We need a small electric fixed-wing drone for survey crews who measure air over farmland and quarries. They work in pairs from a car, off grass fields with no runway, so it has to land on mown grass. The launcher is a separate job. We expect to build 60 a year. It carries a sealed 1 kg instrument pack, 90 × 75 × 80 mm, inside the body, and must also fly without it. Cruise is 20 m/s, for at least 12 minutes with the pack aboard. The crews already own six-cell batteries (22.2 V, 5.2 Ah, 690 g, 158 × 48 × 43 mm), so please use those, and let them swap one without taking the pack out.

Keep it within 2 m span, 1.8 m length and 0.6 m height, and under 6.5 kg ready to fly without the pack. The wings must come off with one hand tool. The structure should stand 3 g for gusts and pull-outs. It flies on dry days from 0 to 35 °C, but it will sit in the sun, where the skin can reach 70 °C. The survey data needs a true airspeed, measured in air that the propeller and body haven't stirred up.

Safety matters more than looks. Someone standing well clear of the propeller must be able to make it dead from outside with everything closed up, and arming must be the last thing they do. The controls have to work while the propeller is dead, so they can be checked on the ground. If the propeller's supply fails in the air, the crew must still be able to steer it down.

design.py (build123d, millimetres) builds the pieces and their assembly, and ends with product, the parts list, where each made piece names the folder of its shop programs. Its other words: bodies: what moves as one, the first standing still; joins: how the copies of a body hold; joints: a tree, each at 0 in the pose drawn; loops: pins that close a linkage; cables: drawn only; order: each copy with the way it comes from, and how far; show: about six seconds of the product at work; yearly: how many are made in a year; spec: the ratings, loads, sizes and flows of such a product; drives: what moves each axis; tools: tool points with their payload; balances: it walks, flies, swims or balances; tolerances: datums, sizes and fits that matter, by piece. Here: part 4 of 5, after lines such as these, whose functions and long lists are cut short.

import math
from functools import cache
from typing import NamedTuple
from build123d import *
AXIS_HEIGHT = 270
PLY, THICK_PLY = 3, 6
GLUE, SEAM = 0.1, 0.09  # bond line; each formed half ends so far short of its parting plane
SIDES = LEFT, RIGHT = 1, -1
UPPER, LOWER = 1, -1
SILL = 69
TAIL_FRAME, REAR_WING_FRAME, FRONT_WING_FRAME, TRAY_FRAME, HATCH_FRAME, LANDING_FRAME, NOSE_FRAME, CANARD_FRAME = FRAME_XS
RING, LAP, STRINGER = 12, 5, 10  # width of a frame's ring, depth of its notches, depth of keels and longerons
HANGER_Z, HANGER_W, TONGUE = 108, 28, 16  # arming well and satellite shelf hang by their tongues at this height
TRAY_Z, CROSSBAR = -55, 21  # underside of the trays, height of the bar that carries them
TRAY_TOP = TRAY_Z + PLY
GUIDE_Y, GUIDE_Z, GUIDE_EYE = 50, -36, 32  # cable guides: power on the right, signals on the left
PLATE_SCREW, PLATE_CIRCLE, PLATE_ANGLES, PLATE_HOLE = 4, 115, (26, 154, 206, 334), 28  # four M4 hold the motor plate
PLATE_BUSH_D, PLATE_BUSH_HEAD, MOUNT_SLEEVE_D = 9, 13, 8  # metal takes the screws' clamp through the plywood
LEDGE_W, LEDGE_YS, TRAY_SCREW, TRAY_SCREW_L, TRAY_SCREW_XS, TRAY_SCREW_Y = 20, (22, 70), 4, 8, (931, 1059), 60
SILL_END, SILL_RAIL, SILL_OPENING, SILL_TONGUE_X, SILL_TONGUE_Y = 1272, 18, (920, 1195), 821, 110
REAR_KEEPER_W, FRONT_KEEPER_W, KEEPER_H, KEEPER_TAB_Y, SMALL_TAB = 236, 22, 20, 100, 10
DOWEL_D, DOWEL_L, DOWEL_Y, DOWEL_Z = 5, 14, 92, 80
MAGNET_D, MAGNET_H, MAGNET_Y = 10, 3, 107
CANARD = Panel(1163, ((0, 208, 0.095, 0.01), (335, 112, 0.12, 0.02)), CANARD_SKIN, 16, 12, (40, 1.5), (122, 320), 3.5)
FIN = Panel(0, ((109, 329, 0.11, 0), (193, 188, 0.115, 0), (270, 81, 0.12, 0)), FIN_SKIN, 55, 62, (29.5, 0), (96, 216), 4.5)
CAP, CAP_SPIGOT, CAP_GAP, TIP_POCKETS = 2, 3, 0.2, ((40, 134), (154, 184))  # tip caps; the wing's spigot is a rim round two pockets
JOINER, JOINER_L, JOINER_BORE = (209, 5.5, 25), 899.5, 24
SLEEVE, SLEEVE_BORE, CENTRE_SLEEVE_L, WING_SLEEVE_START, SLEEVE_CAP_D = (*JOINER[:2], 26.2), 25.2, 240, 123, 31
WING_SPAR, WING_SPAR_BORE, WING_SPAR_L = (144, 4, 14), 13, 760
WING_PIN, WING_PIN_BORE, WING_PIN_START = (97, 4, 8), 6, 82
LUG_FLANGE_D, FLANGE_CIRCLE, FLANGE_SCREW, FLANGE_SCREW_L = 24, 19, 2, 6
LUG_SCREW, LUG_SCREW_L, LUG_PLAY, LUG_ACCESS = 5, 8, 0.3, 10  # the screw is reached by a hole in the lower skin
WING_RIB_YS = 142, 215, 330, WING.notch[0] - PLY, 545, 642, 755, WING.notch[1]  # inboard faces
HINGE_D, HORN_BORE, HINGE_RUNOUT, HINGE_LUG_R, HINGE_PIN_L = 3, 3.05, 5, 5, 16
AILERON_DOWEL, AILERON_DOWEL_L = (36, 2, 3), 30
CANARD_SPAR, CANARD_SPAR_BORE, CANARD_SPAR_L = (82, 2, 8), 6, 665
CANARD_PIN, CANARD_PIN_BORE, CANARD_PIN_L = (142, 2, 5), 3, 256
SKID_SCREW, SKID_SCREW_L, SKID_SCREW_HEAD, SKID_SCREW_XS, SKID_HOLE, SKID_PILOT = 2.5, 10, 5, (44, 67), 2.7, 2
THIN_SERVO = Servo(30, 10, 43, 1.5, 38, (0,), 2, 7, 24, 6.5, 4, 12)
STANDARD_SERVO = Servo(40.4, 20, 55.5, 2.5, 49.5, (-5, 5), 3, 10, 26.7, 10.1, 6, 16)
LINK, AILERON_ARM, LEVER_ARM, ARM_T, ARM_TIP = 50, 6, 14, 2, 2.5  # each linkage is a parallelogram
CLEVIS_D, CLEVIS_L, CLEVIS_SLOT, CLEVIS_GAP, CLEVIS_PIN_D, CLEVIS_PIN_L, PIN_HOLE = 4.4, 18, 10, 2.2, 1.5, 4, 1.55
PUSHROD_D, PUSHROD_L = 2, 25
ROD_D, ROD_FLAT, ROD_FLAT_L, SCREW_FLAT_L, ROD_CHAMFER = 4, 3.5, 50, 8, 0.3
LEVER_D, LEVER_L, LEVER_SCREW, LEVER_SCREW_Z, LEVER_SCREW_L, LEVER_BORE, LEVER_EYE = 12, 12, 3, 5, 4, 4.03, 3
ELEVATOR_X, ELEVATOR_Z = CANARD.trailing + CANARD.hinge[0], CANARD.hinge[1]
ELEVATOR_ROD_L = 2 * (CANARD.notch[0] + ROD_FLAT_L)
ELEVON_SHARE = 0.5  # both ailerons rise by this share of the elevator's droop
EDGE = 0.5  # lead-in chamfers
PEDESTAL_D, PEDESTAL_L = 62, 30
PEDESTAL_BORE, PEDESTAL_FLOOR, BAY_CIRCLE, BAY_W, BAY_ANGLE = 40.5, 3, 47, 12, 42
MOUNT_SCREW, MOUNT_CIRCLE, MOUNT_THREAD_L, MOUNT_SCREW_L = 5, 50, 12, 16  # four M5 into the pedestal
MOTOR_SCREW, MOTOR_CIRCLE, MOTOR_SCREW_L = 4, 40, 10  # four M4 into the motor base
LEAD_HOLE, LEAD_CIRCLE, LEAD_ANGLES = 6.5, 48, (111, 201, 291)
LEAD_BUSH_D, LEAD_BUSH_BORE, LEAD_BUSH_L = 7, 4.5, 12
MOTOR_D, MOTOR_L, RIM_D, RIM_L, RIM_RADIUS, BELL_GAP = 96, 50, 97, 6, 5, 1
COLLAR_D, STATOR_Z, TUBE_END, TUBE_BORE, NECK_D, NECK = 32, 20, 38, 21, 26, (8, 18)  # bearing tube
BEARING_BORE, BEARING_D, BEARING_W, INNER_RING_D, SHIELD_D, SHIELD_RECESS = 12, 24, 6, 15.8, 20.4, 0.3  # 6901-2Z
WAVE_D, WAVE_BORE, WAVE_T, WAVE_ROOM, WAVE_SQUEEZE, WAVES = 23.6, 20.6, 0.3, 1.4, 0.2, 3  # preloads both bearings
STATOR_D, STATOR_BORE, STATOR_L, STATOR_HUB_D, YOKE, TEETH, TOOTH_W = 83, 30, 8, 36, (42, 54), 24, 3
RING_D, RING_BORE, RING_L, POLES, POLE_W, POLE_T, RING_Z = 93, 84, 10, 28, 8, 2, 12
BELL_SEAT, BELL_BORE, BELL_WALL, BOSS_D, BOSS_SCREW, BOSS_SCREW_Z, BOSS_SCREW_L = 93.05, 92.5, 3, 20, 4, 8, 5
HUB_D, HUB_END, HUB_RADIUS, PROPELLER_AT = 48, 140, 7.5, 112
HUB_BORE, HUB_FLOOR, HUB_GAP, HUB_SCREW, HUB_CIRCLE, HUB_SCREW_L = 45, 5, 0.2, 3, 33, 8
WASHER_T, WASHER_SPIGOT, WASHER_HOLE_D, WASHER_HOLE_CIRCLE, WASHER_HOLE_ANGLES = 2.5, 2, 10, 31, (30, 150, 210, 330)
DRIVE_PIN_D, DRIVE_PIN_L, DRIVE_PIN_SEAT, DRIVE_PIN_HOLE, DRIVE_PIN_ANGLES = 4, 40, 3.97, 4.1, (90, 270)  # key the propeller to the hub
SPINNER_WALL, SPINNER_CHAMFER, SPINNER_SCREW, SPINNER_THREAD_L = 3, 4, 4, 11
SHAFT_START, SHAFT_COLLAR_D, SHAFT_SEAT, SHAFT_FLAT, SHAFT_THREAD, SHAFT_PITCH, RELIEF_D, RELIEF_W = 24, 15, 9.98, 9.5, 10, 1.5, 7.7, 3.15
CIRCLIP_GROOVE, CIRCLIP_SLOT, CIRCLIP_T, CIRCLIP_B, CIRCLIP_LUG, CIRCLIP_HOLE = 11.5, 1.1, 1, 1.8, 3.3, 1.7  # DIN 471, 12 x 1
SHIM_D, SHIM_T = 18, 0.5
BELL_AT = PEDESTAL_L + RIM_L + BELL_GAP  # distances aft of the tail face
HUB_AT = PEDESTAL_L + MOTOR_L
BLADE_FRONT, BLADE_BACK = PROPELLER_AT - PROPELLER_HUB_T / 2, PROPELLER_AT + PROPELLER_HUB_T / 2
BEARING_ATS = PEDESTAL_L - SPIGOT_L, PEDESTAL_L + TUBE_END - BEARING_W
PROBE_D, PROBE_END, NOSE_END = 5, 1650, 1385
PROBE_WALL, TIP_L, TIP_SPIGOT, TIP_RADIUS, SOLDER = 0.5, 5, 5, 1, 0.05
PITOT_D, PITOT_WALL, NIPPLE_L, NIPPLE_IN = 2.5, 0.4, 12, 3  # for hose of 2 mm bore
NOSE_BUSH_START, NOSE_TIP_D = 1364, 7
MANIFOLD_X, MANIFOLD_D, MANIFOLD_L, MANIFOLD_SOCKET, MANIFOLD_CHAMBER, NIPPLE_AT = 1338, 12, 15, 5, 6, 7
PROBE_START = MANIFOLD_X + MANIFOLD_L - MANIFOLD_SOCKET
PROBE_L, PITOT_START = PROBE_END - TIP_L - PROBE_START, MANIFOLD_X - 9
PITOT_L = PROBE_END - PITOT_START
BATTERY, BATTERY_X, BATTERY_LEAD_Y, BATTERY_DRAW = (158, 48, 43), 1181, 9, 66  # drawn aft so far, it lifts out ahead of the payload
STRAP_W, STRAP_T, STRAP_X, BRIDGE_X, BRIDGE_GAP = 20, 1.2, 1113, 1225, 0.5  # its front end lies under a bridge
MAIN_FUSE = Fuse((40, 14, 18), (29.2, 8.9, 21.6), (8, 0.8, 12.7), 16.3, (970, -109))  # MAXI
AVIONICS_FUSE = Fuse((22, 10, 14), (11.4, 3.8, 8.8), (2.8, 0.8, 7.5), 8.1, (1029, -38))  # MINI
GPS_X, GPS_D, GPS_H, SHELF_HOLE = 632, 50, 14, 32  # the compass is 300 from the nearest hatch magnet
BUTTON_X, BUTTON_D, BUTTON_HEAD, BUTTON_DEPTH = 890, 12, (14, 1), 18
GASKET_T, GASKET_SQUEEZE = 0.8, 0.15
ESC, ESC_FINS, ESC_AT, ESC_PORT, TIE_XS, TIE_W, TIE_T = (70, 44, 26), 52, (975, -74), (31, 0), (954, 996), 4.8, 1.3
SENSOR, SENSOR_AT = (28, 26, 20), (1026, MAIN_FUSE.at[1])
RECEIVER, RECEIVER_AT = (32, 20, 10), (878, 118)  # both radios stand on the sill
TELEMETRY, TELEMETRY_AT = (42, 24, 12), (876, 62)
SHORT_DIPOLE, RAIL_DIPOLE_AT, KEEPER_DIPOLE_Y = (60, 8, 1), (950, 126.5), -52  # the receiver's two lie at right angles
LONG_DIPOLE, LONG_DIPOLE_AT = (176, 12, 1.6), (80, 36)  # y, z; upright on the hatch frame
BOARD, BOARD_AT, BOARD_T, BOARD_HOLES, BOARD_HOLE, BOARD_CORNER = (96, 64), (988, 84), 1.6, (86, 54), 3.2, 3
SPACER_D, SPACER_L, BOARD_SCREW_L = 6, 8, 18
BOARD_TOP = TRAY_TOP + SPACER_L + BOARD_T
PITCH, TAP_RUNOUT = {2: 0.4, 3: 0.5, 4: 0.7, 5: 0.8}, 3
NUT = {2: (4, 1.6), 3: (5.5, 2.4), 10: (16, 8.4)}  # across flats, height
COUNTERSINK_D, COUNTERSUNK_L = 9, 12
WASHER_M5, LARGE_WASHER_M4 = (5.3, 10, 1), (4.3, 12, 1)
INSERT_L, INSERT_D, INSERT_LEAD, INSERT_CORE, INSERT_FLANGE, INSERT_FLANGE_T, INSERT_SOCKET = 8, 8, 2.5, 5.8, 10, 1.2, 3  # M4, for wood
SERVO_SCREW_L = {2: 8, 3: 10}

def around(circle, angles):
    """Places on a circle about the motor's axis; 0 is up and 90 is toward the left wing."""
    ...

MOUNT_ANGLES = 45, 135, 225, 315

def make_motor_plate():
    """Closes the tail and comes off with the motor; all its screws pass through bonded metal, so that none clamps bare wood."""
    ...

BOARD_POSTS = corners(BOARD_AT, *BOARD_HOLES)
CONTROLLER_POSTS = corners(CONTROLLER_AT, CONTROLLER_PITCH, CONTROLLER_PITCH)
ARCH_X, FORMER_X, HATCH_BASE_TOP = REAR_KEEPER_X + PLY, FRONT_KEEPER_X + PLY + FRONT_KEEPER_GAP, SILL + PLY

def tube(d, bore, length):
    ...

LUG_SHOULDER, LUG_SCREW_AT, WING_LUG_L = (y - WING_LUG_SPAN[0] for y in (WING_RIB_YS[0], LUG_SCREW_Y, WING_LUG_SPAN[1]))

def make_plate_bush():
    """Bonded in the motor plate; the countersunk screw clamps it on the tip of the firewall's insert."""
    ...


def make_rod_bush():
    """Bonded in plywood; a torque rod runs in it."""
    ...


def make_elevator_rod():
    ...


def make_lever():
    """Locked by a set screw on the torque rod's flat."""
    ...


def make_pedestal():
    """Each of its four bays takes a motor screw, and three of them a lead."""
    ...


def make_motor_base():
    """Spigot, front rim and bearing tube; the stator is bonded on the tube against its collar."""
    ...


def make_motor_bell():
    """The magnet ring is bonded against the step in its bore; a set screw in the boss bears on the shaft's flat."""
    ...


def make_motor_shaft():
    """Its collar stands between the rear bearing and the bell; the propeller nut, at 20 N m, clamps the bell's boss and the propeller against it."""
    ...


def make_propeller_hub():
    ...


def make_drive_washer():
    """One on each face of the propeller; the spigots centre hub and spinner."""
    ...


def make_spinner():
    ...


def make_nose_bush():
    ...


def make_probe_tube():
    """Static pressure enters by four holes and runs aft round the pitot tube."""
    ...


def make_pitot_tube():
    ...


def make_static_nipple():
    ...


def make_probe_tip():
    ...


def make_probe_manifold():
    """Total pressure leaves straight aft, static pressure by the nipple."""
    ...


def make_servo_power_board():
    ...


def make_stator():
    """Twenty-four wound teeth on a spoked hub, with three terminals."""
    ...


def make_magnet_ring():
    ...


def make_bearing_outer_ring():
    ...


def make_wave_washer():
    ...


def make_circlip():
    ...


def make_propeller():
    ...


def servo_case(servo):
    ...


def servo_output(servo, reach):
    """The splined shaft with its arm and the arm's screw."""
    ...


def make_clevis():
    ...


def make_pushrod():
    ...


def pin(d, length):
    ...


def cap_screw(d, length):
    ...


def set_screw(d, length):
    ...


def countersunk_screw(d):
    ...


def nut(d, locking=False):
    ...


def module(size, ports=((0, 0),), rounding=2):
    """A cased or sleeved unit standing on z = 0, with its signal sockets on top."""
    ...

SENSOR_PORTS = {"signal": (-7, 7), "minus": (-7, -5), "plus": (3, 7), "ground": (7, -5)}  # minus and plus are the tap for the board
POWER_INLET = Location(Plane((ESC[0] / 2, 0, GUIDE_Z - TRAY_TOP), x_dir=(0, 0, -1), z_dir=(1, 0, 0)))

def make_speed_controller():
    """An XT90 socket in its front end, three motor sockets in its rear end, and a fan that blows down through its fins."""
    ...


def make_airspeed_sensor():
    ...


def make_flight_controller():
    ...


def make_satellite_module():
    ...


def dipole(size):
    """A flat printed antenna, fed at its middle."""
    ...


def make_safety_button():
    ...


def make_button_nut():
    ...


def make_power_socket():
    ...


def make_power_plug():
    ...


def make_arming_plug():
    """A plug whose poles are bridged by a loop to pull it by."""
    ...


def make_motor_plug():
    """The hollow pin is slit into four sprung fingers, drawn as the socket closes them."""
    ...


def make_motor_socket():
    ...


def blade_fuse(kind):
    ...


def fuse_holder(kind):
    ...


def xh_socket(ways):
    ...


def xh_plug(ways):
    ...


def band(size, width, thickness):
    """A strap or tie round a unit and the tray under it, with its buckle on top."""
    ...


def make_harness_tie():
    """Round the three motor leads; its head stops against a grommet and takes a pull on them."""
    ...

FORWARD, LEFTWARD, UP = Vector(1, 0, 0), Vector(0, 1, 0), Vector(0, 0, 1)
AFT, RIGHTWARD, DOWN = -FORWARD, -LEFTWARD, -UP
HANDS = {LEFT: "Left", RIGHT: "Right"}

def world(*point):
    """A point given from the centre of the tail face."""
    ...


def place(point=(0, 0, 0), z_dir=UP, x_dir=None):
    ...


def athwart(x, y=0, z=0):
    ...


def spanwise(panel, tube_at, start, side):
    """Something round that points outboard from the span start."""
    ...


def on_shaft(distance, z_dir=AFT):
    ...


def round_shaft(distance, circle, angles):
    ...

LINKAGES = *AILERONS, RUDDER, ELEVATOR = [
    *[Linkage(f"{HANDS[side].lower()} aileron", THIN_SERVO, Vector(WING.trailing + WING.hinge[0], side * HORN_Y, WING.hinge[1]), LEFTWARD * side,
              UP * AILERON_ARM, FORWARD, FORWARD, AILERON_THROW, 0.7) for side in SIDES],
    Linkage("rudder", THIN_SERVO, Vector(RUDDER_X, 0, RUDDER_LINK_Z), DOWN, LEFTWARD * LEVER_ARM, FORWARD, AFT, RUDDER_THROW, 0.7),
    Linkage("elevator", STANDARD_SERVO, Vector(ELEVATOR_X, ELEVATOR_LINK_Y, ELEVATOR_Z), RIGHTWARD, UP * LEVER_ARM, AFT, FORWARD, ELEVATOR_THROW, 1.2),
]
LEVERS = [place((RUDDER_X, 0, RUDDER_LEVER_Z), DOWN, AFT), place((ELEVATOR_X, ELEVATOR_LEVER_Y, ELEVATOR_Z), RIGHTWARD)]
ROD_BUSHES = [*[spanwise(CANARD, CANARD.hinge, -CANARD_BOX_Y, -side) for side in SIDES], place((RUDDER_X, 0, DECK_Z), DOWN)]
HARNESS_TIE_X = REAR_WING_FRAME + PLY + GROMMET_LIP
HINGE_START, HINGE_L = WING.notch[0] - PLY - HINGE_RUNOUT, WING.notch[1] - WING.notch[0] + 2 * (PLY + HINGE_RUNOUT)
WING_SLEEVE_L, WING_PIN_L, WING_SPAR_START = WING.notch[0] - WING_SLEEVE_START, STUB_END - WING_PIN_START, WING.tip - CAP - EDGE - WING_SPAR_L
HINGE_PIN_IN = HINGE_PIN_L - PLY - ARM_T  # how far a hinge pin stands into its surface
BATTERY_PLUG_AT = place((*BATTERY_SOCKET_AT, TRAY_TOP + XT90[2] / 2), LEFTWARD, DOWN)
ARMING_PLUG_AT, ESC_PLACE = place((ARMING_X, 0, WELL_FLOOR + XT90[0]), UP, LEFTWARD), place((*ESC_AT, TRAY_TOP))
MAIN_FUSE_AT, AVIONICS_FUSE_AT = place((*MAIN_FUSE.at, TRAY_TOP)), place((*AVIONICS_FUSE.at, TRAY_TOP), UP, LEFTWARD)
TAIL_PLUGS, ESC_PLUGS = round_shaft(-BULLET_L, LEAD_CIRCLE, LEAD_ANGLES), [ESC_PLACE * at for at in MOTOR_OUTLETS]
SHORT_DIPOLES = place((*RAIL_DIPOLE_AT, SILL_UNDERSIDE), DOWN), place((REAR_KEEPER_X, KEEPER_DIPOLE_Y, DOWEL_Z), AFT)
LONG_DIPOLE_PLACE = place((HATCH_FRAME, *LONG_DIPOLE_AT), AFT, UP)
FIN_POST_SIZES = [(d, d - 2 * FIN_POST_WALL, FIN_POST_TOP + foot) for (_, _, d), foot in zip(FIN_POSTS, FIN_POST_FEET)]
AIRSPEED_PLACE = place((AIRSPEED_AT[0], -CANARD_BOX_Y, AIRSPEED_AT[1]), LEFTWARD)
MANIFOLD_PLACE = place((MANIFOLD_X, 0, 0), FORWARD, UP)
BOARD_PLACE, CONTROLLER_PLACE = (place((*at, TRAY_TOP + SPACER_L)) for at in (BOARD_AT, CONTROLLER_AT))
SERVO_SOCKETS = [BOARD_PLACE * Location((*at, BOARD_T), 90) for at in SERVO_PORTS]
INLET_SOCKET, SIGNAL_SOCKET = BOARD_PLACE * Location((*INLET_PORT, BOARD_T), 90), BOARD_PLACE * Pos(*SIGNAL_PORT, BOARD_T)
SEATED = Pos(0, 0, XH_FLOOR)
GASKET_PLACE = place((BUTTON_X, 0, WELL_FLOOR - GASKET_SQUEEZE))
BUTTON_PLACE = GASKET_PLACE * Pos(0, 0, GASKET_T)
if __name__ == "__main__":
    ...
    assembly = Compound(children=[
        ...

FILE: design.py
        athwart(ELEVATOR_X, -ELEVATOR_ROD_L / 2, ELEVATOR_Z) * make_elevator_rod(),  # Elevator rod-1
        *[spanwise(CANARD, CANARD.hinge, CANARD.notch[1] - HINGE_PIN_IN, side) * pin(HINGE_D, HINGE_PIN_L) for side in SIDES],  # Elevator pin
        # servos and linkages
        *[at * make_rod_bush() for at in ROD_BUSHES],  # Rod bush
        *[link.seat * servo_case(THIN_SERVO) for link in AILERONS],  # Aileron servo
        *[link.arm_place * servo_output(THIN_SERVO, AILERON_ARM) for link in AILERONS],  # Aileron servo arm
        RUDDER.seat * servo_case(THIN_SERVO),  # Rudder servo-1
        RUDDER.arm_place * servo_output(THIN_SERVO, LEVER_ARM),  # Rudder servo arm-1
        ELEVATOR.seat * servo_case(STANDARD_SERVO),  # Elevator servo-1
        ELEVATOR.arm_place * servo_output(STANDARD_SERVO, LEVER_ARM),  # Elevator servo arm-1
        *[at * cap_screw(2, SERVO_SCREW_L[2]) for link in (*AILERONS, RUDDER) for at in link.screws],  # Thin servo screw
        *[at * nut(2) for link in (*AILERONS, RUDDER) for at in link.nuts],  # Thin servo nut
        *[at * cap_screw(3, SERVO_SCREW_L[3]) for at in ELEVATOR.screws],  # Elevator servo screw
        *[at * nut(3, locking=True) for at in ELEVATOR.nuts],  # Elevator servo nut
        *[at * make_lever() for at in LEVERS],  # Lever
        *[at * Location((ROD_FLAT - ROD_D / 2 + LEVER_SCREW_L, 0, LEVER_SCREW_Z), (0, 90, 0)) * set_screw(LEVER_SCREW, LEVER_SCREW_L) for at in LEVERS],  # Lever screw
        *[at * make_clevis() for link in LINKAGES for at in link.clevises],  # Clevis
        *[at * Pos(0, 0, -CLEVIS_PIN_L / 2) * pin(CLEVIS_PIN_D, CLEVIS_PIN_L) for link in LINKAGES for at in link.clevises],  # Clevis pin
        *[link.on_rod((LINK + PUSHROD_L) / 2) * make_pushrod() for link in LINKAGES],  # Pushrod
        *[link.on_rod(at) * nut(2) for link in LINKAGES for at in (CLEVIS_L, LINK - CLEVIS_L - NUT[2][1])],  # Pushrod nut
        # motor
        athwart(0) * make_motor_plate(),  # Motor plate-1
        *[at * make_plate_bush() for at in round_shaft(0, PLATE_CIRCLE, PLATE_ANGLES)],  # Plate bush
        *[at * tube(MOUNT_SLEEVE_D, WASHER_M5[0], THICK_PLY) for at in round_shaft(0, MOUNT_CIRCLE, MOUNT_ANGLES)],  # Mount sleeve
        *[place((0, y, z), AFT) * countersunk_screw(PLATE_SCREW) for y, z in around(PLATE_CIRCLE, PLATE_ANGLES)],  # Plate screw
        on_shaft(0) * make_pedestal(),  # Pedestal-1
        *[at * tube(WASHER_M5[1], WASHER_M5[0], WASHER_M5[2]) for at in round_shaft(-THICK_PLY, MOUNT_CIRCLE, MOUNT_ANGLES)],  # Mount washer
        *[at * cap_screw(MOUNT_SCREW, MOUNT_SCREW_L) for at in round_shaft(-THICK_PLY - WASHER_M5[2], MOUNT_CIRCLE, MOUNT_ANGLES)],  # Mount screw
        on_shaft(PEDESTAL_L) * make_motor_base(),  # Motor base-1
        *[at * cap_screw(MOTOR_SCREW, MOTOR_SCREW_L) for at in round_shaft(PEDESTAL_L - PEDESTAL_FLOOR, MOTOR_CIRCLE, range(0, 360, 90))],  # Motor screw
        *[at * tube(LEAD_BUSH_D, LEAD_BUSH_BORE, LEAD_BUSH_L) for at in round_shaft(PEDESTAL_L + RIM_L + 1, LEAD_CIRCLE, LEAD_ANGLES)],  # Lead bush
        on_shaft(PEDESTAL_L + STATOR_Z) * make_stator(),  # Stator-1
        *[on_shaft(at) * make_bearing_outer_ring() for at in BEARING_ATS],  # Bearing outer ring
        *[on_shaft(at) * tube(INNER_RING_D, BEARING_BORE, BEARING_W) for at in BEARING_ATS],  # Bearing inner ring
        on_shaft(BEARING_ATS[0] + BEARING_W - WAVE_SQUEEZE / 2) * make_wave_washer(),  # Wave washer-1
        on_shaft(SHAFT_START) * make_motor_shaft(),  # Motor shaft-1
        on_shaft(BEARING_ATS[0] - SHIM_T) * tube(SHIM_D, BEARING_BORE + GLUE, SHIM_T),  # Shim-1
        on_shaft(BEARING_ATS[0] - SHIM_T - CIRCLIP_T) * make_circlip(),  # Circlip-1
        on_shaft(BELL_AT) * make_motor_bell(),  # Motor bell-1
        on_shaft(BELL_AT + RING_Z) * make_magnet_ring(),  # Magnet ring-1
        place((-HUB_AT - BOSS_SCREW_Z, 0, SHAFT_FLAT - SHAFT_THREAD / 2 + BOSS_SCREW_L)) * set_screw(BOSS_SCREW, BOSS_SCREW_L),  # Bell screw-1
        # propeller
        on_shaft(HUB_AT) * make_propeller_hub(),  # Propeller hub-1
        *[at * cap_screw(HUB_SCREW, HUB_SCREW_L) for at in round_shaft(HUB_AT - BELL_WALL, HUB_CIRCLE, MOUNT_ANGLES)],  # Hub screw
        *[at * pin(DRIVE_PIN_D, DRIVE_PIN_L) for at in round_shaft(HUB_AT + DRIVE_PIN_L, HUB_CIRCLE, DRIVE_PIN_ANGLES)],  # Drive pin
        *[on_shaft(at, way) * make_drive_washer() for at, way in ((BLADE_FRONT, FORWARD), (BLADE_BACK, AFT))],  # Drive washer
        on_shaft(PROPELLER_AT) * make_propeller(),  # Propeller-1
        on_shaft(BLADE_BACK + WASHER_T + WASHER_SPIGOT) * nut(SHAFT_THREAD, locking=True),  # Propeller nut-1
        on_shaft(BLADE_BACK + WASHER_T) * make_spinner(),  # Spinner-1
        on_shaft(HUB_END) * countersunk_screw(SPINNER_SCREW),  # Spinner screw-1
        # probe
        athwart(NOSE_BUSH_START) * make_nose_bush(),  # Nose bush-1
        athwart(PROBE_START) * make_probe_tube(),  # Probe tube-1
        athwart(PITOT_START) * make_pitot_tube(),  # Pitot tube-1
        athwart(PROBE_END - TIP_L) * make_probe_tip(),  # Probe tip-1
        MANIFOLD_PLACE * make_probe_manifold(),  # Probe manifold-1
        place((MANIFOLD_X + NIPPLE_AT, 0, NIPPLE_IN)) * make_static_nipple(),  # Static nipple-1
        AIRSPEED_PLACE * make_airspeed_sensor(),  # Airspeed sensor-1
        # power
        place((BATTERY_X, 0, TRAY_TOP)) * module(BATTERY, (), 3),  # Battery-1
        place((STRAP_X, 0, TRAY_TOP)) * band(BATTERY, STRAP_W, STRAP_T),  # Battery strap-1
        *[at * make_power_socket() for at in (BATTERY_PLUG_AT, ARMING_PLUG_AT)],  # Power socket
        *[at * make_power_plug() for at in (BATTERY_PLUG_AT, ESC_PLACE * POWER_INLET)],  # Power plug
        MAIN_FUSE_AT * fuse_holder(MAIN_FUSE),  # Fuse holder-1
        MAIN_FUSE_AT * Pos(0, 0, MAIN_FUSE.holder[2]) * blade_fuse(MAIN_FUSE),  # Main fuse-1
        AVIONICS_FUSE_AT * fuse_holder(AVIONICS_FUSE),  # Avionics fuse holder-1
        AVIONICS_FUSE_AT * Pos(0, 0, AVIONICS_FUSE.holder[2]) * blade_fuse(AVIONICS_FUSE),  # Avionics fuse-1
        ARMING_PLUG_AT * make_arming_plug(),  # Arming plug-1
        place((*SENSOR_AT, TRAY_TOP)) * module(SENSOR, SENSOR_PORTS.values()),  # Power module-1
        ESC_PLACE * make_speed_controller(),  # Speed controller-1
        *[at * make_motor_plug() for at in TAIL_PLUGS + ESC_PLUGS],  # Motor plug
        *[at * make_motor_socket() for at in TAIL_PLUGS],  # Motor socket
        *[place((x, ESC_AT[1], TRAY_TOP)) * band(ESC, TIE_W, TIE_T) for x in TIE_XS],  # Cable tie
        athwart(HARNESS_TIE_X, -GUIDE_Y, GUIDE_Z) * make_harness_tie(),  # Harness tie-1
        # boards
        BOARD_PLACE * make_servo_power_board(),  # Servo power board-1
        *[place((*at, TRAY_TOP)) * tube(SPACER_D, BOARD_HOLE, SPACER_L) for at in BOARD_POSTS],  # Board spacer
        CONTROLLER_PLACE * make_flight_controller(),  # Flight controller-1
        *[place((*at, TRAY_TOP)) * tube(SPACER_D, BOARD_HOLE, SPACER_L) for at in CONTROLLER_POSTS],  # Damper
        *[place((*at, BOARD_TOP)) * cap_screw(3, BOARD_SCREW_L) for at in BOARD_POSTS + CONTROLLER_POSTS],  # Board screw
        *[place((*at, TRAY_Z), DOWN) * nut(3, locking=True) for at in BOARD_POSTS + CONTROLLER_POSTS],  # Board nut
        *[at * xh_socket(3) for at in SERVO_SOCKETS],  # Servo socket
        *[at * SEATED * xh_plug(3) for at in SERVO_SOCKETS],  # Servo plug
        INLET_SOCKET * xh_socket(2),  # Inlet socket-1
        INLET_SOCKET * SEATED * xh_plug(2),  # Inlet plug-1
        SIGNAL_SOCKET * xh_socket(8),  # Signal socket-1
        SIGNAL_SOCKET * SEATED * xh_plug(8),  # Signal plug-1
        place((*RECEIVER_AT, SILL)) * module(RECEIVER),  # Receiver-1
        *[at * dipole(SHORT_DIPOLE) for at in SHORT_DIPOLES],  # Receiver antenna
        place((*TELEMETRY_AT, SILL)) * module(TELEMETRY),  # Telemetry radio-1
        LONG_DIPOLE_PLACE * dipole(LONG_DIPOLE),  # Telemetry antenna-1
        place((GPS_X, 0, HANGER_Z + PLY)) * make_satellite_module(),  # Satellite module-1
        BUTTON_PLACE * make_safety_button(),  # Safety button-1
        GASKET_PLACE * tube(BUTTON_HEAD[0], BUTTON_D, GASKET_T),  # Button gasket-1
        place((BUTTON_X, 0, HANGER_Z - PLY)) * make_button_nut(),  # Button nut-1
    ])


# ================================================================ list of pieces
def made(material, finish, *names):
    return {name: {"folder": name.lower().replace(" ", "_"), "material": material, "finish": finish} for name in names}


def handed(*names):
    return [f"{hand} {name}" for hand in HANDS.values() for name in names]


def bought(what, finish, material, grams, **more):
    return {"bought": what, "finish": finish, "material": material, "grams": grams, **more}


def fibre(d, bore, length, kind="carbon", ends=""):
    """Stock tube or rod, sold cut to length."""
    density, finish = {"carbon": (1.55, "black plastic"), "glass": (1.8, "beige plastic")}[kind]
    shape = f"tube {d:g} x {bore:g} x {length:g}" if bore else f"rod {d:g} x {length:g}"
    return bought(f"{kind} fibre {shape}{ends}", finish, f"{kind} fibre", round(density * math.pi / 4 * (d * d - bore * bore) * length / 1000, 1))


def thread(male, d, pitch, start, end):
    return [{"male": male, "d": d, "pitch": pitch, "from": start, "to": end}]


def servo_unit(name, what, grams):
    return {name: bought(what, "black plastic", "PA6-GF30", grams), f"{name} arm": bought(what, "aluminium", "aluminium 6061-T6", 2)}


def xh_pair(name, ways):
    return {f"{name} socket": bought(f"JST XH board socket, {ways} pins, upright, 3 A", "white plastic", "PA6", round(0.15 * ways, 1)),
            f"{name} plug": bought(f"JST XH plug with crimped contacts, {ways} pins, 3 A", "white plastic", "PA6", round(0.15 * ways, 1))}


WING_RIBS = [f"Wing rib {k + 1}" for k in range(len(WING_RIB_YS))]
CANARD_RIBS = ["Canard nose rib", "Canard root rib", "Canard middle rib", "Canard outer rib"]
FIN_RIBS = ["Fin root rib", "Fin middle rib", "Fin outer rib"]
PLY_RIBS = ["Wing rib 1", "Wing rib 2", "Wing rib 4", "Wing rib 6"]  # they carry lug, pin, joiner and servo
FRAMES = ["Tail frame", "Rear wing frame", "Front wing frame", "Tray frame", "Hatch frame", "Landing frame", "Nose frame", "Canard frame"]
MOTOR_KIT = f"frameless brushless outrunner motor {STATOR_D} x {STATOR_L}, wound stator and N42SH magnet ring, 380 rpm/V, 22.2 V 120 A peak"
THIN_SERVO_NAME = "thin wing servo 30 x 10 x 35, 6 V, 0.7 N m, metal gears, ball bearing"

PIECES = {
    **made("ASA", "light grey plastic", "Hatch", "Servo cover",
           *handed("shell", "wing upper skin", "wing lower skin", "canard upper skin", "canard lower skin", "upper fin skin", "lower fin skin")),
    **made("ASA", "light grey plastic", "Rudder", "Fin tip", "Fin shoe", "Arming well",
           *handed("inner aileron", "outer aileron", "elevator", "wing tip", "canard tip")),
    **made("acetal (POM)", "light grey plastic", "Fin skid"),
    **made("stainless steel 304", "stainless steel", "Dummy pack"),
    **made("plywood", "light grey paint", "Motor plate"),
    **made("plywood", "plywood", *FRAMES, *PLY_RIBS, "Bottom keel", "Tail deck", "Wing box plate", "Canard box plate", "Avionics tray", "Battery tray"),
    **made("plywood", "plywood", "Firewall", "Tray ledge", "Sill", "Rear keeper", "Front keeper", "Hatch base", "Hatch arch", "Hatch former", "Sleeve cap"),
    **made("plywood", "plywood", "Battery bridge", "Satellite shelf", "Fin leading edge"),
    **made("spruce", "spruce", "Long stringer", "Short stringer", *handed("wing leading edge", "canard leading edge")),
    **made("spruce", "spruce", "Top keel", "Longeron", "Rear spar", *[rib for rib in WING_RIBS + CANARD_RIBS + FIN_RIBS if rib not in PLY_RIBS]),
    **made("aluminium 6061-T6", "aluminium", "Pedestal", "Motor base", "Motor bell", "Propeller hub", "Drive washer", "Spinner", "Nose bush", "Wing lug",
           "Lever", "Aileron horn", "Plate bush"),
    **made("alloy steel 42CrMo4", "steel", "Motor shaft"),
    **made("stainless steel 304", "stainless steel", "Elevator rod", "Rudder rod"),
    **made("brass C260", "nickel", "Probe tube", "Pitot tube", "Static nipple"),
    **made("brass C360", "nickel", "Probe tip", "Probe manifold"),
    **made("brass C360", "brass", "Rod bush"),
    **made("FR4", "green plastic", "Servo power board"),
    "Wing joiner": fibre(JOINER[2], JOINER_BORE, JOINER_L, ends=", ends chamfered"),
    "Centre sleeve": fibre(SLEEVE[2], SLEEVE_BORE, CENTRE_SLEEVE_L, "glass"),
    "Wing sleeve": fibre(SLEEVE[2], SLEEVE_BORE, WING_SLEEVE_L, "glass"),
    "Wing spar": fibre(WING_SPAR[2], WING_SPAR_BORE, WING_SPAR_L),
    "Incidence pin": fibre(WING_PIN[2], WING_PIN_BORE, WING_PIN_L, ends=", ends chamfered"),
    "Hinge rod": fibre(HINGE_D, 0, HINGE_L),
    "Aileron dowel": fibre(AILERON_DOWEL[2], 0, AILERON_DOWEL_L),
    "Canard spar": fibre(CANARD_SPAR[2], CANARD_SPAR_BORE, CANARD_SPAR_L),
    "Canard pin": fibre(CANARD_PIN[2], CANARD_PIN_BORE, CANARD_PIN_L),
    **{name: fibre(*size) for name, size in zip(("Rear fin post", "Front fin post"), FIN_POST_SIZES)},
    "Skid screw": {"bought": f"WOOD {SKID_SCREW}x{SKID_SCREW_L}"},
    "Wear tape": bought("self-adhesive polyurethane erosion tape 42 x 220 x 0.5", "clear", "TPU", 5.3, flexible=True),
    "Flange screw": {"bought": f"ISO4762 M{FLANGE_SCREW}x{FLANGE_SCREW_L}"},
    "Hatch dowel": {"bought": f"ISO2338 {DOWEL_D}x{DOWEL_L}"},
    "Magnet": {"bought": f"MAGNET {MAGNET_D}x{MAGNET_H}"},
    **{name: {"bought": f"ISO2338 {HINGE_D}x{HINGE_PIN_L}"} for name in ("Rudder pin", "Elevator pin")},
    "Rudder shim": bought("shim ring 4 x 8 x 0.5, steel, DIN 988", "steel", "steel", 0.15),
    "Grommet": bought("narrow-lipped rubber grommet, bore 15, flange 23, for a 20 mm hole in a 3 mm panel", "black rubber", "rubber", 1.6, flexible=True),
    "Wing screw": {"bought": f"ISO4762 M{LUG_SCREW}x{LUG_SCREW_L}"},  # with a nylon locking patch
    "Insert": bought("flanged screw-in insert M4, 8 long, wood thread 8 x 2.5", "zinc", "zinc", 0.8,
                     threads=thread(False, PLATE_SCREW, PITCH[PLATE_SCREW], [0, 0, INSERT_FLANGE_T - INSERT_L], [0, 0, INSERT_FLANGE_T - INSERT_SOCKET])
                     + thread(True, INSERT_D, -INSERT_LEAD, [0, 0, 0], [0, 0, INSERT_FLANGE_T - INSERT_L + INSERT_LEAD / 2])),
    "Plate screw": {"bought": f"ISO10642 M{PLATE_SCREW}x{COUNTERSUNK_L}"},
    "Tray screw": {"bought": f"ISO4762 M{TRAY_SCREW}x{TRAY_SCREW_L}"},
    "Large washer": bought("large or penny washer ISO7093 M4, 12 x 1, zinc steel", "zinc steel", "steel", 0.8),
    **servo_unit("Aileron servo", f"{THIN_SERVO_NAME}, with {AILERON_ARM} mm arm", 24),
    **servo_unit("Rudder servo", f"{THIN_SERVO_NAME}, with {LEVER_ARM} mm arm", 24),
    **servo_unit("Elevator servo", f"standard servo 40 x 20 x 38, 6 V, 1.2 N m, metal gears, ball bearings, with {LEVER_ARM} mm arm", 56),
    "Thin servo screw": {"bought": f"ISO4762 M2x{SERVO_SCREW_L[2]}"},
    "Elevator servo screw": {"bought": f"ISO4762 M3x{SERVO_SCREW_L[3]}"},
    **{name: {"bought": "ISO4032 M2"} for name in ("Thin servo nut", "Pushrod nut")},
    **{name: {"bought": "ISO10511 M3"} for name in ("Elevator servo nut", "Board nut")},
    "Lever screw": {"bought": f"ISO4026 M{LEVER_SCREW}x{LEVER_SCREW_L}"},
    "Clevis": bought("steel clevis M2, 18 long", "zinc steel", "steel", 1.5,
                     threads=thread(False, PUSHROD_D, PITCH[PUSHROD_D], [CLEVIS_SLOT, 0, 0], [CLEVIS_L, 0, 0])),
    "Clevis pin": {"bought": f"ISO2338 {CLEVIS_PIN_D}x{CLEVIS_PIN_L}"},
    "Pushrod": {"bought": f"ROD M{PUSHROD_D}x{PUSHROD_L}"},
    "Mount sleeve": bought("aluminium round spacer M5 x 6, plain, outside 8", "aluminium", "aluminium 6061-T6", 0.5),
    "Mount washer": {"bought": f"ISO7089 M{MOUNT_SCREW}"},
    "Mount screw": {"bought": f"ISO4762 M{MOUNT_SCREW}x{MOUNT_SCREW_L}"},
    "Motor screw": {"bought": f"ISO4762 M{MOTOR_SCREW}x{MOTOR_SCREW_L}"},
    "Hub screw": {"bought": f"ISO4762 M{HUB_SCREW}x{HUB_SCREW_L}"},

    "Drive pin": {"bought": f"ISO2338 {DRIVE_PIN_D}x{DRIVE_PIN_L}"},
    "Bell screw": {"bought": f"ISO4026 M{BOSS_SCREW}x{BOSS_SCREW_L}"},
    "Spinner screw": {"bought": f"ISO10642 M{SPINNER_SCREW}x{COUNTERSUNK_L}"},
    "Propeller nut": {"bought": f"ISO10511 M{SHAFT_THREAD}"},
    **{name: {"bought": "BEARING 6901"} for name in ("Bearing outer ring", "Bearing inner ring")},
    "Wave washer": bought("wave spring washer 23.6 x 20.6 x 0.3 for a 24 mm bearing, 2.4 free, 35 N at 1.4", "blackened steel", "spring steel", 0.25, flexible=True),
    "Shim": bought("shim ring 12 x 18 x 0.5, steel, DIN 988", "steel", "steel", 0.5),
    "Circlip": bought("shaft circlip DIN 471 12 x 1, groove 11.5 x 1.1", "blackened steel", "spring steel", 0.5, flexible=True),
    "Lead bush": bought("silicone sleeve 7 x 4.5 x 12", "black rubber", "silicone", 0.3),
    "Stator": bought(MOTOR_KIT, "copper", "electrical steel M270-35A", 205),
    "Magnet ring": bought(MOTOR_KIT, "steel", "steel", 86),
    "Propeller": bought("carbon fibre pusher propeller 16.5 x 7, bore 10, two drive holes 33 apart", "black plastic", "carbon fibre", 45),
    "Battery": bought("lithium-polymer pack 6S 22.2 V 5200 mAh 25C, with protection board and thermistor", "blue plastic", "PVC", 690),
    "Battery strap": bought("hook-and-loop battery strap 20 x 250 with buckle", "black fabric", "fabric", 5, flexible=True),
    "Payload strap": bought("hook-and-loop strap 20 x 400 with buckle", "black fabric", "fabric", 7, flexible=True),
    "Cable tie": bought("cable tie 4.8 x 200", "black plastic", "PA6", 1.3, flexible=True),
    "Harness tie": bought("cable tie 4.8 x 120", "black plastic", "PA6", 0.4, flexible=True),
    "Power socket": bought("XT90 power socket, 90 A, 120 A peak", "yellow plastic", "PA6", 8),
    "Power plug": bought("XT90 power plug, 90 A, 120 A peak", "yellow plastic", "PA6", 7),
    "Fuse holder": bought("holder for a MAXI blade fuse, 100 A", "black plastic", "PA6", 14),
    "Main fuse": bought("MAXI blade fuse 100 A 32 V", "purple plastic", "PA6", 6),
    "Avionics fuse holder": bought("holder for a MINI blade fuse, 15 A", "black plastic", "PA6", 4),
    "Avionics fuse": bought("MINI blade fuse 5 A 32 V", "beige plastic", "PA6", 0.6),
    "Motor plug": bought("5 mm gold bullet plug, sleeved, 120 A peak", "black plastic", "brass C360", 1.5),
    "Motor socket": bought("5 mm gold bullet socket, sleeved, 120 A peak", "black plastic", "brass C360", 1.5),
    "Arming plug": bought("XT90-S anti-spark arming plug with wire loop, 90 A, 120 A peak", "red plastic", "PA6", 12),
    "Power module": bought("power module with 120 A current sensor in the plus lead, fused 5 V 3 A regulator and battery-voltage tap", "black plastic", "PVC", 24),
    "Speed controller": bought("brushless speed controller 6S 120 A, sensorless, with heat sink, 30 mm fan and sockets", "aluminium", "aluminium 6061-T6", 119),
    "Root socket": bought("M8 long-barrel socket, 3 pins, snap-in, 3 A", "nickel", "brass C360", 9),
    "Root plug": bought("M8 moulded cable plug, 3 pins, snap-in, 3 A", "black plastic", "PA6", 4),
    "Flight controller": bought("flight controller 5 V, 30.5 mm pattern, with gyroscopes, accelerometers and barometer", "black plastic", "FR4", 12),
    "Receiver": bought("radio-control receiver 2.4 GHz, 5 V, two antenna sockets", "black plastic", "ABS", 8),
    "Telemetry radio": bought("telemetry radio 868 MHz, 5 V", "black plastic", "ABS", 16),
    "Receiver antenna": bought("flat self-adhesive dipole antenna 2.4 GHz, 60 x 8, with coax and U.FL plug", "black plastic", "FR4", 1),
    "Telemetry antenna": bought("flat dipole antenna 868 MHz, 176 x 12, with coax and U.FL plug", "black plastic", "FR4", 6),
    "Satellite module": bought("satellite positioning module with compass, 5 V", "black plastic", "ABS", 32),
    "Airspeed sensor": bought("differential-pressure airspeed sensor, 5 V, two barbs for 2 mm hose", "black plastic", "ABS", 4),
    "Safety button": bought("flat panel push button 12 mm, momentary", "aluminium", "aluminium 6061-T6", 5,
                            threads=thread(True, BUTTON_D, 0.75, [0, 0, 0], [0, 0, -SMALL_TAB])),
    "Button gasket": bought("flat silicone gasket 14 x 12 x 0.8", "grey rubber", "silicone", 0.1),
    "Button nut": bought("panel nut M12 x 0.75", "nickel", "brass C360", 1.4, threads=thread(False, BUTTON_D, 0.75, [0, 0, 0], [0, 0, PLY])),
    "Board spacer": bought("aluminium round spacer M3 x 8, plain, outside 6", "aluminium", "aluminium 6061-T6", 0.4),
    "Damper": bought("silicone damping spacer M3 x 8, outside 6", "blue rubber", "silicone", 0.2),
    "Board screw": {"bought": f"ISO4762 M3x{BOARD_SCREW_L}"},
    **xh_pair("Servo", 3),
    **xh_pair("Inlet", 2),
    **xh_pair("Signal", 8),
}


# ================================================================ joins
NUMBER = {LEFT: 1, RIGHT: 2}


def copies(name, last, first=1):
    return [f"{name}-{k}" for k in range(first, last + 1)]


def each(number, *names):
    return [f"{name}-{number}" for name in names]


def join(how, one, *others):
    return [[one, other, how] for other in others]


def paired(how, ones, others):
    return [[one, other, how] for one, other in zip(ones, others)]


def stringers(side, face):
    """A wing's two long stringers and its short one under one skin."""
    n, k = NUMBER[side], int(face == UPPER)
    return [f"Long stringer-{4 * n - 2 - k}", f"Long stringer-{4 * n - k}", f"Short stringer-{2 * n - k}"]


def wing_joins(side):
    """All skins are bonded at 45 C, so that they stand taut on the frame, and do not wrinkle in the sun."""
    n, hand = NUMBER[side], HANDS[side]
    ribs, edge = each(n, *WING_RIBS), f"{hand} wing leading edge-1"
    upper, lower, tip, inner, outer = each(1, *[f"{hand} {name}" for name in ("wing upper skin", "wing lower skin", "wing tip", "inner aileron", "outer aileron")])
    return [
        *join("glue", f"Wing spar-{n}", *ribs, tip), *join("glue", f"Rear spar-{n}", *ribs),
        *join("glue", f"Wing sleeve-{n}", *ribs[:4]), *join("glue", f"Sleeve cap-{n}", ribs[3]),
        *join("glue", f"Incidence pin-{n}", *ribs[:2]), *join("glue", f"Hinge rod-{n}", ribs[3], ribs[5], ribs[7]),
        *join("glue", upper, *ribs, f"Rear spar-{n}", tip, lower), *join("glue", lower, *ribs, f"Rear spar-{n}", tip),
        *join("glue", upper, edge, *stringers(side, UPPER)), *join("glue", lower, edge, *stringers(side, LOWER)),
        *join("glue", ribs[5], *copies("Thin servo nut", 2 * n, 2 * n - 1)),
        *join("glue", f"Aileron horn-{n}", inner, outer), *join("glue", f"Aileron dowel-{n}", inner, outer),
        *join("glue", f"Wing box plate-{n}", "Rear wing frame-1", "Front wing frame-1", "Centre sleeve-1", *each(n, "Wing lug", "Root socket")),
    ]


def canard_joins(side):
    n, hand = NUMBER[side], HANDS[side]
    ribs = each(n, *CANARD_RIBS)
    upper, lower, tip, elevator = each(1, *[f"{hand} {name}" for name in ("canard upper skin", "canard lower skin", "canard tip", "elevator")])
    return [
        *join("glue", "Canard spar-1", *ribs[1:], tip), *join("glue", "Canard pin-1", *ribs[:2]), *join("glue", f"Elevator pin-{n}", ribs[3]),
        *join("glue", upper, *ribs, tip, lower), *join("glue", lower, *ribs, tip), *join("glue", "Elevator rod-1", elevator),
        *join("glue", f"{hand} canard leading edge-1", upper, lower),
        *join("glue", f"Canard box plate-{n}", *each(1, "Nose frame", "Canard frame", "Canard spar", "Battery bridge"), f"Rod bush-{n}"),
    ]


def fuselage_joins(side):
    n, frames, fin_ribs = NUMBER[side], each(1, *FRAMES), each(1, *FIN_RIBS) + each(2, *FIN_RIBS)
    upper, lower = (f"{HANDS[side]} {fin} fin skin-1" for fin in ("upper", "lower"))
    return [
        *join("glue", f"{HANDS[side]} shell-1", "Firewall-1", *frames, "Top keel-1", "Bottom keel-1", f"Longeron-{n}",
              *each(1, "Nose bush", "Sill", "Wear tape"), upper, lower),
        *join("glue", upper, *each(1, *FIN_RIBS, "Fin leading edge", "Fin tip")), *join("glue", lower, *each(2, *FIN_RIBS, "Fin leading edge"), "Fin shoe-1"),
        *join("glue", f"Fin leading edge-{n}", *each(n, *FIN_RIBS[1:])),
        *join("glue", f"Longeron-{n}", *frames), *join("glue", f"Tail deck-{n}", "Firewall-1", "Tail frame-1", "Rear fin post-1", "Front fin post-1"),
        *join("glue", ("Rear fin post-1", "Front fin post-1")[n - 1], *fin_ribs),
    ]


BOARD_SOCKETS, BOARD_PLUGS = ([*copies(f"Servo {half}", 4), *each(1, f"Inlet {half}", f"Signal {half}")] for half in ("socket", "plug"))
TAPED = [
    *join("glue", "Sill-1", *each(1, "Receiver", "Telemetry radio", "Receiver antenna")), *join("glue", "Battery tray-1", "Power module-1"),
    *paired("glue", ["Receiver antenna-2", "Telemetry antenna-1"], ["Rear keeper-1", "Hatch frame-1"]),
    *join("glue", "Satellite shelf-1", "Satellite module-1"), *join("glue", "Canard box plate-2", "Airspeed sensor-1"),
    *paired("glue", copies("Servo cover", 2), each(1, *handed("wing lower skin"))),
]
PLUGGED = [
    *paired("press", ["Power plug-1", "Arming plug-1", "Power plug-2", "Main fuse-1"], [*copies("Power socket", 2), "Speed controller-1", "Fuse holder-1"]),
    *join("press", "Avionics fuse-1", "Avionics fuse holder-1"),
    *paired("press", copies("Motor plug", 6), copies("Motor socket", 3) + ["Speed controller-1"] * 3),
    *paired("press", copies("Root plug", 2) + BOARD_PLUGS, copies("Root socket", 2) + BOARD_SOCKETS),
]
JOINS = [  # steel screws without a lock nut also get thread locker, which is not listed
    *TAPED, *PLUGGED,
    *[pair for side in SIDES for joins in (fuselage_joins, wing_joins, canard_joins) for pair in joins(side)],
    *[[*each(1, *handed(name)), "glue"] for name in ("shell", "upper fin skin", "lower fin skin")],
    *join("glue", "Bottom keel-1", *each(1, *FRAMES)), *join("glue", "Top keel-1", *each(1, *FRAMES[:5])),
    *join("glue", "Battery tray-1", *each(1, *FRAMES[4:], "Power socket", "Fuse holder", "Avionics fuse holder"), *copies("Tray ledge", 2)),
    *join("glue", "Sill-1", *each(1, *FRAMES[4:], "Rear keeper", "Front keeper")),
    *join("glue", "Arming well-1", "Hatch frame-1", "Rear keeper-1", "Power socket-2"),
    *join("glue", "Satellite shelf-1", "Tray frame-1"), *join("glue", "Fin shoe-1", "Rear fin post-1"),
    *join("glue", "Rear keeper-1", *copies("Magnet", 2)), *join("glue", "Hatch arch-1", *copies("Magnet", 4, 3), *copies("Hatch dowel", 2)),
    *join("glue", "Hatch former-1", "Hatch dowel-3"),
    *join("glue", "Hatch-1", "Hatch base-1", "Hatch arch-1", "Hatch former-1"), *join("glue", "Hatch base-1", "Hatch arch-1", "Hatch former-1"),
    *paired("snap", copies("Grommet", 8), [frame for frame in each(1, *FRAMES[1:5]) for _ in SIDES]),
    *join("glue", "Rudder-1", "Rudder rod-1"), *join("glue", "Rudder pin-1", "Fin outer rib-1"),
    *join("glue", "Tail deck-1", "Rod bush-3", *copies("Thin servo nut", 6, 5)),
    *paired("press", copies("Clevis pin", 8), copies("Clevis", 8)),  # each pin is riveted in one cheek of a clevis that springs open
    *join("glue", "Motor plate-1", *copies("Motor plug", 3)),  # with silicone, so that they push out again
    *join("glue", "Motor plate-1", *copies("Plate bush", 4), *copies("Mount sleeve", 4)),
    *join("glue", "Motor base-1", "Stator-1"), *join("glue", "Motor bell-1", "Magnet ring-1"), *join("press", "Propeller hub-1", *copies("Drive pin", 2)),
    *join("press", "Motor base-1", *copies("Lead bush", 3)),
    *join("press", "Motor shaft-1", *copies("Bearing inner ring", 2)), *join("snap", "Circlip-1", "Motor shaft-1"),
    *join("solder", "Probe tip-1", "Probe tube-1", "Pitot tube-1"), *join("solder", "Probe manifold-1", "Probe tube-1", "Pitot tube-1", "Static nipple-1"),
    *join("glue", "Nose bush-1", "Probe tube-1"),
    *join("tie", "Battery strap-1", "Battery-1", "Battery tray-1"), *[pair for strap in copies("Payload strap", 2) for pair in join("tie", strap, "Dummy pack-1", "Battery tray-1")],
    *[pair for tie in copies("Cable tie", 2) for pair in join("tie", tie, "Speed controller-1", "Battery tray-1")],
    *join("solder", "Servo power board-1", *BOARD_SOCKETS),
]


# ================================================================ motion
def xyz(vector):
    return [round(value, 3) for value in vector]


SERVOS = ["Aileron servo-1", "Aileron servo-2", "Rudder servo-1", "Elevator servo-1"]
SERVO_ARMS = [servo.replace("-", " arm-") for servo in SERVOS]
SURFACES = [
    *[[f"{hand} inner aileron-1", f"{hand} outer aileron-1", *each(NUMBER[side], "Aileron horn", "Aileron dowel")] for side, hand in HANDS.items()],
    each(1, "Rudder", "Rudder rod", "Lever", "Lever screw"),
    [*each(1, "Left elevator", "Right elevator", "Elevator rod"), *each(2, "Lever", "Lever screw")],
]
ROTOR = [*each(1, "Motor shaft", "Shim", "Circlip", "Motor bell", "Magnet ring", "Bell screw", "Propeller hub", "Propeller", "Propeller nut", "Spinner",
               "Spinner screw"),
         *copies("Bearing inner ring", 2), *copies("Hub screw", 4), *copies("Drive pin", 2), *copies("Drive washer", 2)]
HATCH = [*each(1, "Hatch", "Hatch base", "Hatch arch", "Hatch former"), *copies("Hatch dowel", 3), *copies("Magnet", 4, 3)]

BODIES = {"airframe": ["Bottom keel-1"], "rotor": ROTOR, "hatch": HATCH}
JOINTS = [
    {"name": "propeller", "type": "hinge", "on": "airframe", "moves": "rotor", "at": xyz(world(-PROPELLER_AT, 0, 0)), "axis": xyz(AFT)},
    {"name": "hatch", "type": "slide", "on": "airframe", "moves": "hatch", "at": xyz(world(ARCH_X, 0, DOWEL_Z)), "axis": xyz(FORWARD),
     "range": [0, SILL_END - HATCH_FRAME], "loose": True, "holds_by": ["Magnet-1", "Magnet-3"]},
]
DRIVES = [{"joint": "propeller", "by": ["Stator-1", "Magnet ring-1"], "rated": 1.8, "peak": 3, "speed": 50400}]  # 380 rpm/V on 22.2 V; 120 A at 25 mN m/A
LOOPS = []
for k, link in enumerate(LINKAGES):
    arm, rod = f"{link.name} servo arm", f"{link.name} pushrod"
    axis, throw = xyz(link.axis), [-link.throw, link.throw]
    BODIES |= {link.name: SURFACES[k], arm: [SERVO_ARMS[k]],
               rod: [f"Pushrod-{k + 1}", *[copy for end in (1, 2) for copy in each(2 * k + end, "Pushrod nut", "Clevis", "Clevis pin")]]}
    JOINTS += [
        {"name": link.name, "type": "hinge", "on": "airframe", "moves": link.name, "at": xyz(world(link.hinge)), "axis": axis, "range": throw},
        {"name": arm, "type": "hinge", "on": "airframe", "moves": arm, "at": xyz(world(link.output)), "axis": axis},
        {"name": rod, "type": "hinge", "on": arm, "moves": rod, "at": xyz(world(link.output + link.arm)), "axis": axis},
    ]
    LOOPS.append({"between": [rod, link.name], "at": xyz(world(link.hinge + link.arm)), "axis": axis})
    DRIVES.append({"joint": link.name, "by": [SERVOS[k], SERVO_ARMS[k]], "rated": link.peak / 2, "peak": link.peak, "speed": 400})


def flying(turns, roll=0, pitch=0, yaw=0):
    """The propeller runs while the controls go to these shares of their throws."""
    shares = roll + ELEVON_SHARE * pitch, roll - ELEVON_SHARE * pitch, yaw, pitch
    return {"move": {"propeller": 360 * turns, **{link.name: share * link.throw for link, share in zip(LINKAGES, shares)}}, "seconds": 1, "steady": True}


# ================================================================ order of assembly
def put(names, way=None, travel=40, **more):
    names = [names] if isinstance(names, str) else names
    return {"put": names, **({"from": xyz(way), "travel": travel} if way else {}), **more}


def built(name, steps, way=None, travel=40, **more):
    """A group that is built aside and then put in."""
    return [{"group": name, "steps": steps}, put(f"@{name}", way, travel, **more)]


def servo_steps(k):
    axis = LINKAGES[k].axis
    name, last, first = ("Elevator servo", 4, 1) if LINKAGES[k] is ELEVATOR else ("Thin servo", 2 * k + 2, 2 * k + 1)
    screws, nuts = (copies(f"{name} {kind}", last, first) for kind in ("screw", "nut"))
    return [put([SERVOS[k], SERVO_ARMS[k]], axis), put(screws, axis, 15), put(nuts, -axis, 10)]


def pushrod_steps(k):
    link = LINKAGES[k]
    ends = [put(copy, way, 15) for end, way in ((1, -link.way), (2, link.way)) for copy in each(2 * k + end, "Pushrod nut", "Clevis")]
    return built(f"{link.name} pushrod", [put(f"Pushrod-{k + 1}"), *ends], link.arm.normalized())


def lever_steps(name, rod, n, way, travel):
    return built(name, [put(rod), put(f"Lever-{n}", way, travel), put(f"Lever screw-{n}", LEVERS[n - 1].x_axis.direction, 10)], way, travel)


def through_hatch(names, *moves):
    """The moves lead from its place to under the opening."""
    return put(names, path=[xyz(move) for move in (*moves, UP * AXIS_HEIGHT)])


MOTOR_STEPS = [  # each bearing is pressed on the shaft by its inner ring, and slides into the base
    put("Motor base-1"), put("Stator-1", AFT),
    *built("rotor", [put("Motor bell-1"), put("Magnet ring-1", FORWARD),
                     *built("shaft", [put("Motor shaft-1"), put(each(2, "Bearing outer ring", "Bearing inner ring"), FORWARD, 50)], FORWARD, 120),
                     put("Bell screw-1", UP, 10), put("Propeller hub-1", AFT, 70), put(copies("Hub screw", 4), FORWARD, 70),
                     put(copies("Drive pin", 2), AFT)], AFT, 60),
    put("Wave washer-1", FORWARD), put(each(1, "Bearing outer ring", "Bearing inner ring"), FORWARD),
    put("Shim-1", FORWARD), put("Circlip-1", FORWARD), put("Pedestal-1", FORWARD), put(copies("Motor screw", 4), FORWARD, 45),
    put(copies("Lead bush", 3), FORWARD, 45),
    *built("motor plate", [put("Motor plate-1"), put(copies("Plate bush", 4), AFT), put(copies("Mount sleeve", 4), FORWARD)], FORWARD),
    *[put(copies(name, 4), FORWARD) for name in ("Mount washer", "Mount screw")],
    *[put(copies(name, 3), FORWARD) for name in ("Motor plug", "Motor socket")],
]
TAIL_STEPS = [
    put("Firewall-1"), put(copies("Insert", 4), FORWARD),
    *built("rudder drive", [put("Tail deck-1"), put("Rod bush-3", DOWN), *servo_steps(2), *lever_steps("rudder rod", "Rudder rod-1", 1, DOWN, 120),
                            *pushrod_steps(2), put(copies("Clevis pin", 6, 5), DOWN, 10)], FORWARD),
    put("Tail deck-2", FORWARD), put("Tail frame-1", FORWARD), put(each(1, "Rear fin post", "Front fin post"), UP, 2 * FIN.tip),
]
FIN_STEPS = [
    put("Fin root rib-1", UP, 140), put("Rudder shim-1", UP, 60), put("Fin middle rib-1", UP, 80), put("Rudder-1", UP, 140), put("Fin outer rib-1", UP),
    put("Rudder pin-1", UP),
    *[put(rib, DOWN, 180) for rib in each(2, *FIN_RIBS)],
    *[put(f"Fin leading edge-{n}", (FORWARD + UP * way).normalized()) for n, way in ((1, UPPER), (2, LOWER))], put("Fin shoe-1", DOWN),
]
WING_BOX_STEPS = [
    put("Rear wing frame-1"), put(copies("Wing box plate", 2), FORWARD), put("Front wing frame-1", FORWARD), put(copies("Grommet", 4), FORWARD, 15),
    put("Centre sleeve-1", LEFTWARD, CENTRE_SLEEVE_L), *[put(f"Root socket-{n}", RIGHTWARD * side) for side, n in NUMBER.items()],
    *[put(f"Wing lug-{n}", RIGHTWARD * side, WING_LUG_L) for side, n in NUMBER.items()],
    *[put(copies("Flange screw", 2 * n, 2 * n - 1), LEFTWARD * side) for side, n in NUMBER.items()],
]
AVIONICS_STEPS = [
    put("Avionics tray-1"), put(copies("Board spacer", 4) + copies("Damper", 4), UP),
    *built("board", [put("Servo power board-1"), put(BOARD_SOCKETS, UP)], UP),
    put("Flight controller-1", UP), put(copies("Board screw", 8), UP), put(copies("Board nut", 8), DOWN),
]
CANARD_BOX_STEPS = [
    put("Canard box plate-1"), put("Rod bush-1", RIGHTWARD), *servo_steps(3), *lever_steps("elevator rod", "Elevator rod-1", 2, RIGHTWARD, 220),
    *pushrod_steps(3), put(copies("Clevis pin", 8, 7), RIGHTWARD, 10), put("Battery bridge-1", RIGHTWARD),
    *built("right canard box plate", [put("Canard box plate-2"), put("Rod bush-2", LEFTWARD), put("Airspeed sensor-1", LEFTWARD)], RIGHTWARD, 140),
]
SILL_STEPS = [
    put("Sill-1"), put(each(1, "Rear keeper", "Front keeper"), UP), put(copies("Magnet", 2), FORWARD), put("Receiver antenna-1", DOWN),
    put("Receiver antenna-2", AFT), put(each(1, "Receiver", "Telemetry radio"), UP),
]
WELL_STEPS = [put("Arming well-1"), *[put(name, UP, 70) for name in ("Power socket-2", "Button gasket-1", "Safety button-1")], put("Button nut-1", DOWN)]
NOSE_STEPS = [
    put("Hatch frame-1"), put(copies("Grommet", 8, 7), FORWARD, 15), put("Telemetry antenna-1", AFT), put("Battery tray-1", FORWARD),
    put("Landing frame-1", FORWARD, 300), put(copies("Tray ledge", 2), DOWN), put(copies("Insert", 6, 5), DOWN),
    put(each(1, "Power socket", "Fuse holder", "Avionics fuse holder", "Power module", "Speed controller"), UP),
    put(copies("Cable tie", 2), in_place="tied"),
    put("Nose frame-1", FORWARD, 200), *built("canard box", CANARD_BOX_STEPS, FORWARD, 200),
    put("Canard frame-1", FORWARD),
    *built("sill", SILL_STEPS, path=[xyz(UP * (PLY + 1)), xyz(FORWARD * RING), xyz(UP * 100)]),
    *built("arming well", WELL_STEPS, path=[xyz(FORWARD * (PLY + EDGE)), xyz(UP * 100)]), put("Canard spar-1", LEFTWARD, CANARD_SPAR_L),
]
PROBE_STEPS = [  # the nose bush is bonded on once the brass is soldered and plated
    put("Probe tube-1"), put("Probe tip-1", FORWARD), put("Probe manifold-1", AFT), put("Pitot tube-1", AFT, PITOT_L),
    put("Static nipple-1", UP), put("Nose bush-1", FORWARD, PROBE_L),
]
HATCH_STEPS = [
    put("Hatch base-1"), put(each(1, "Hatch arch", "Hatch former"), UP), put(copies("Hatch dowel", 3) + copies("Magnet", 4, 3), AFT), put("Hatch-1", UP, 100),
]


def lined(name, face, *strips):
    """A skin gets its strips while it lies in its cradle; they then pass through the ribs' notches and before their noses."""
    return built(name.lower(), [put(f"{name}-1"), put(list(strips), DOWN * face)], UP * face)


def canard_steps(side):
    n, hand, out = NUMBER[side], HANDS[side], LEFTWARD * side
    *inner_ribs, outer_rib = each(n, *CANARD_RIBS)
    return [
        *[put(rib, out, CANARD.tip) for rib in inner_ribs], put(f"{hand} elevator-1", out, CANARD.tip), put(outer_rib, out), put(f"Elevator pin-{n}", out),
        *lined(f"{hand} canard lower skin", LOWER, f"{hand} canard leading edge-1"), put(f"{hand} canard upper skin-1", UP), put(f"{hand} canard tip-1", out),
    ]


def wing_steps(side):
    n, hand, out = NUMBER[side], HANDS[side], LEFTWARD * side
    ribs = each(n, *WING_RIBS)
    aileron = [put(f"Aileron horn-{n}"), *pushrod_steps(n - 1), put(f"Clevis pin-{2 * n - 1}", out, 10), put(f"Aileron dowel-{n}", out),
               put(f"{hand} inner aileron-1", -out), put(f"{hand} outer aileron-1", out)]
    wing = [
        put(f"Wing spar-{n}"), *[put(rib, out, WING_SPAR_L) for rib in ribs[:5]],
        put(each(n, "Wing sleeve", "Incidence pin"), -out, WING_SLEEVE_L), put(f"Sleeve cap-{n}", UP),
        *built(f"{hand.lower()} servo rib", [put(ribs[5]), *servo_steps(n - 1)], out, 300), *[put(rib, out, 160) for rib in ribs[6:]],
        put(f"Rear spar-{n}", DOWN),
        *built(f"{hand.lower()} aileron", aileron, AFT, 130), put(f"Hinge rod-{n}", out, HINGE_L + CAP), put(f"Clevis pin-{2 * n}", out, 10),
        *lined(f"{hand} wing lower skin", LOWER, f"{hand} wing leading edge-1", *stringers(side, LOWER)),
        *lined(f"{hand} wing upper skin", UPPER, *stringers(side, UPPER)), put(f"{hand} wing tip-1", out), put(f"Servo cover-{n}", DOWN),
    ]
    return [put(f"Root plug-{n}", out), *built(f"{hand.lower()} wing", wing, out, JOINER_L / 2), put(f"Wing screw-{n}", DOWN)]


OVER_UNITS = UP * 50
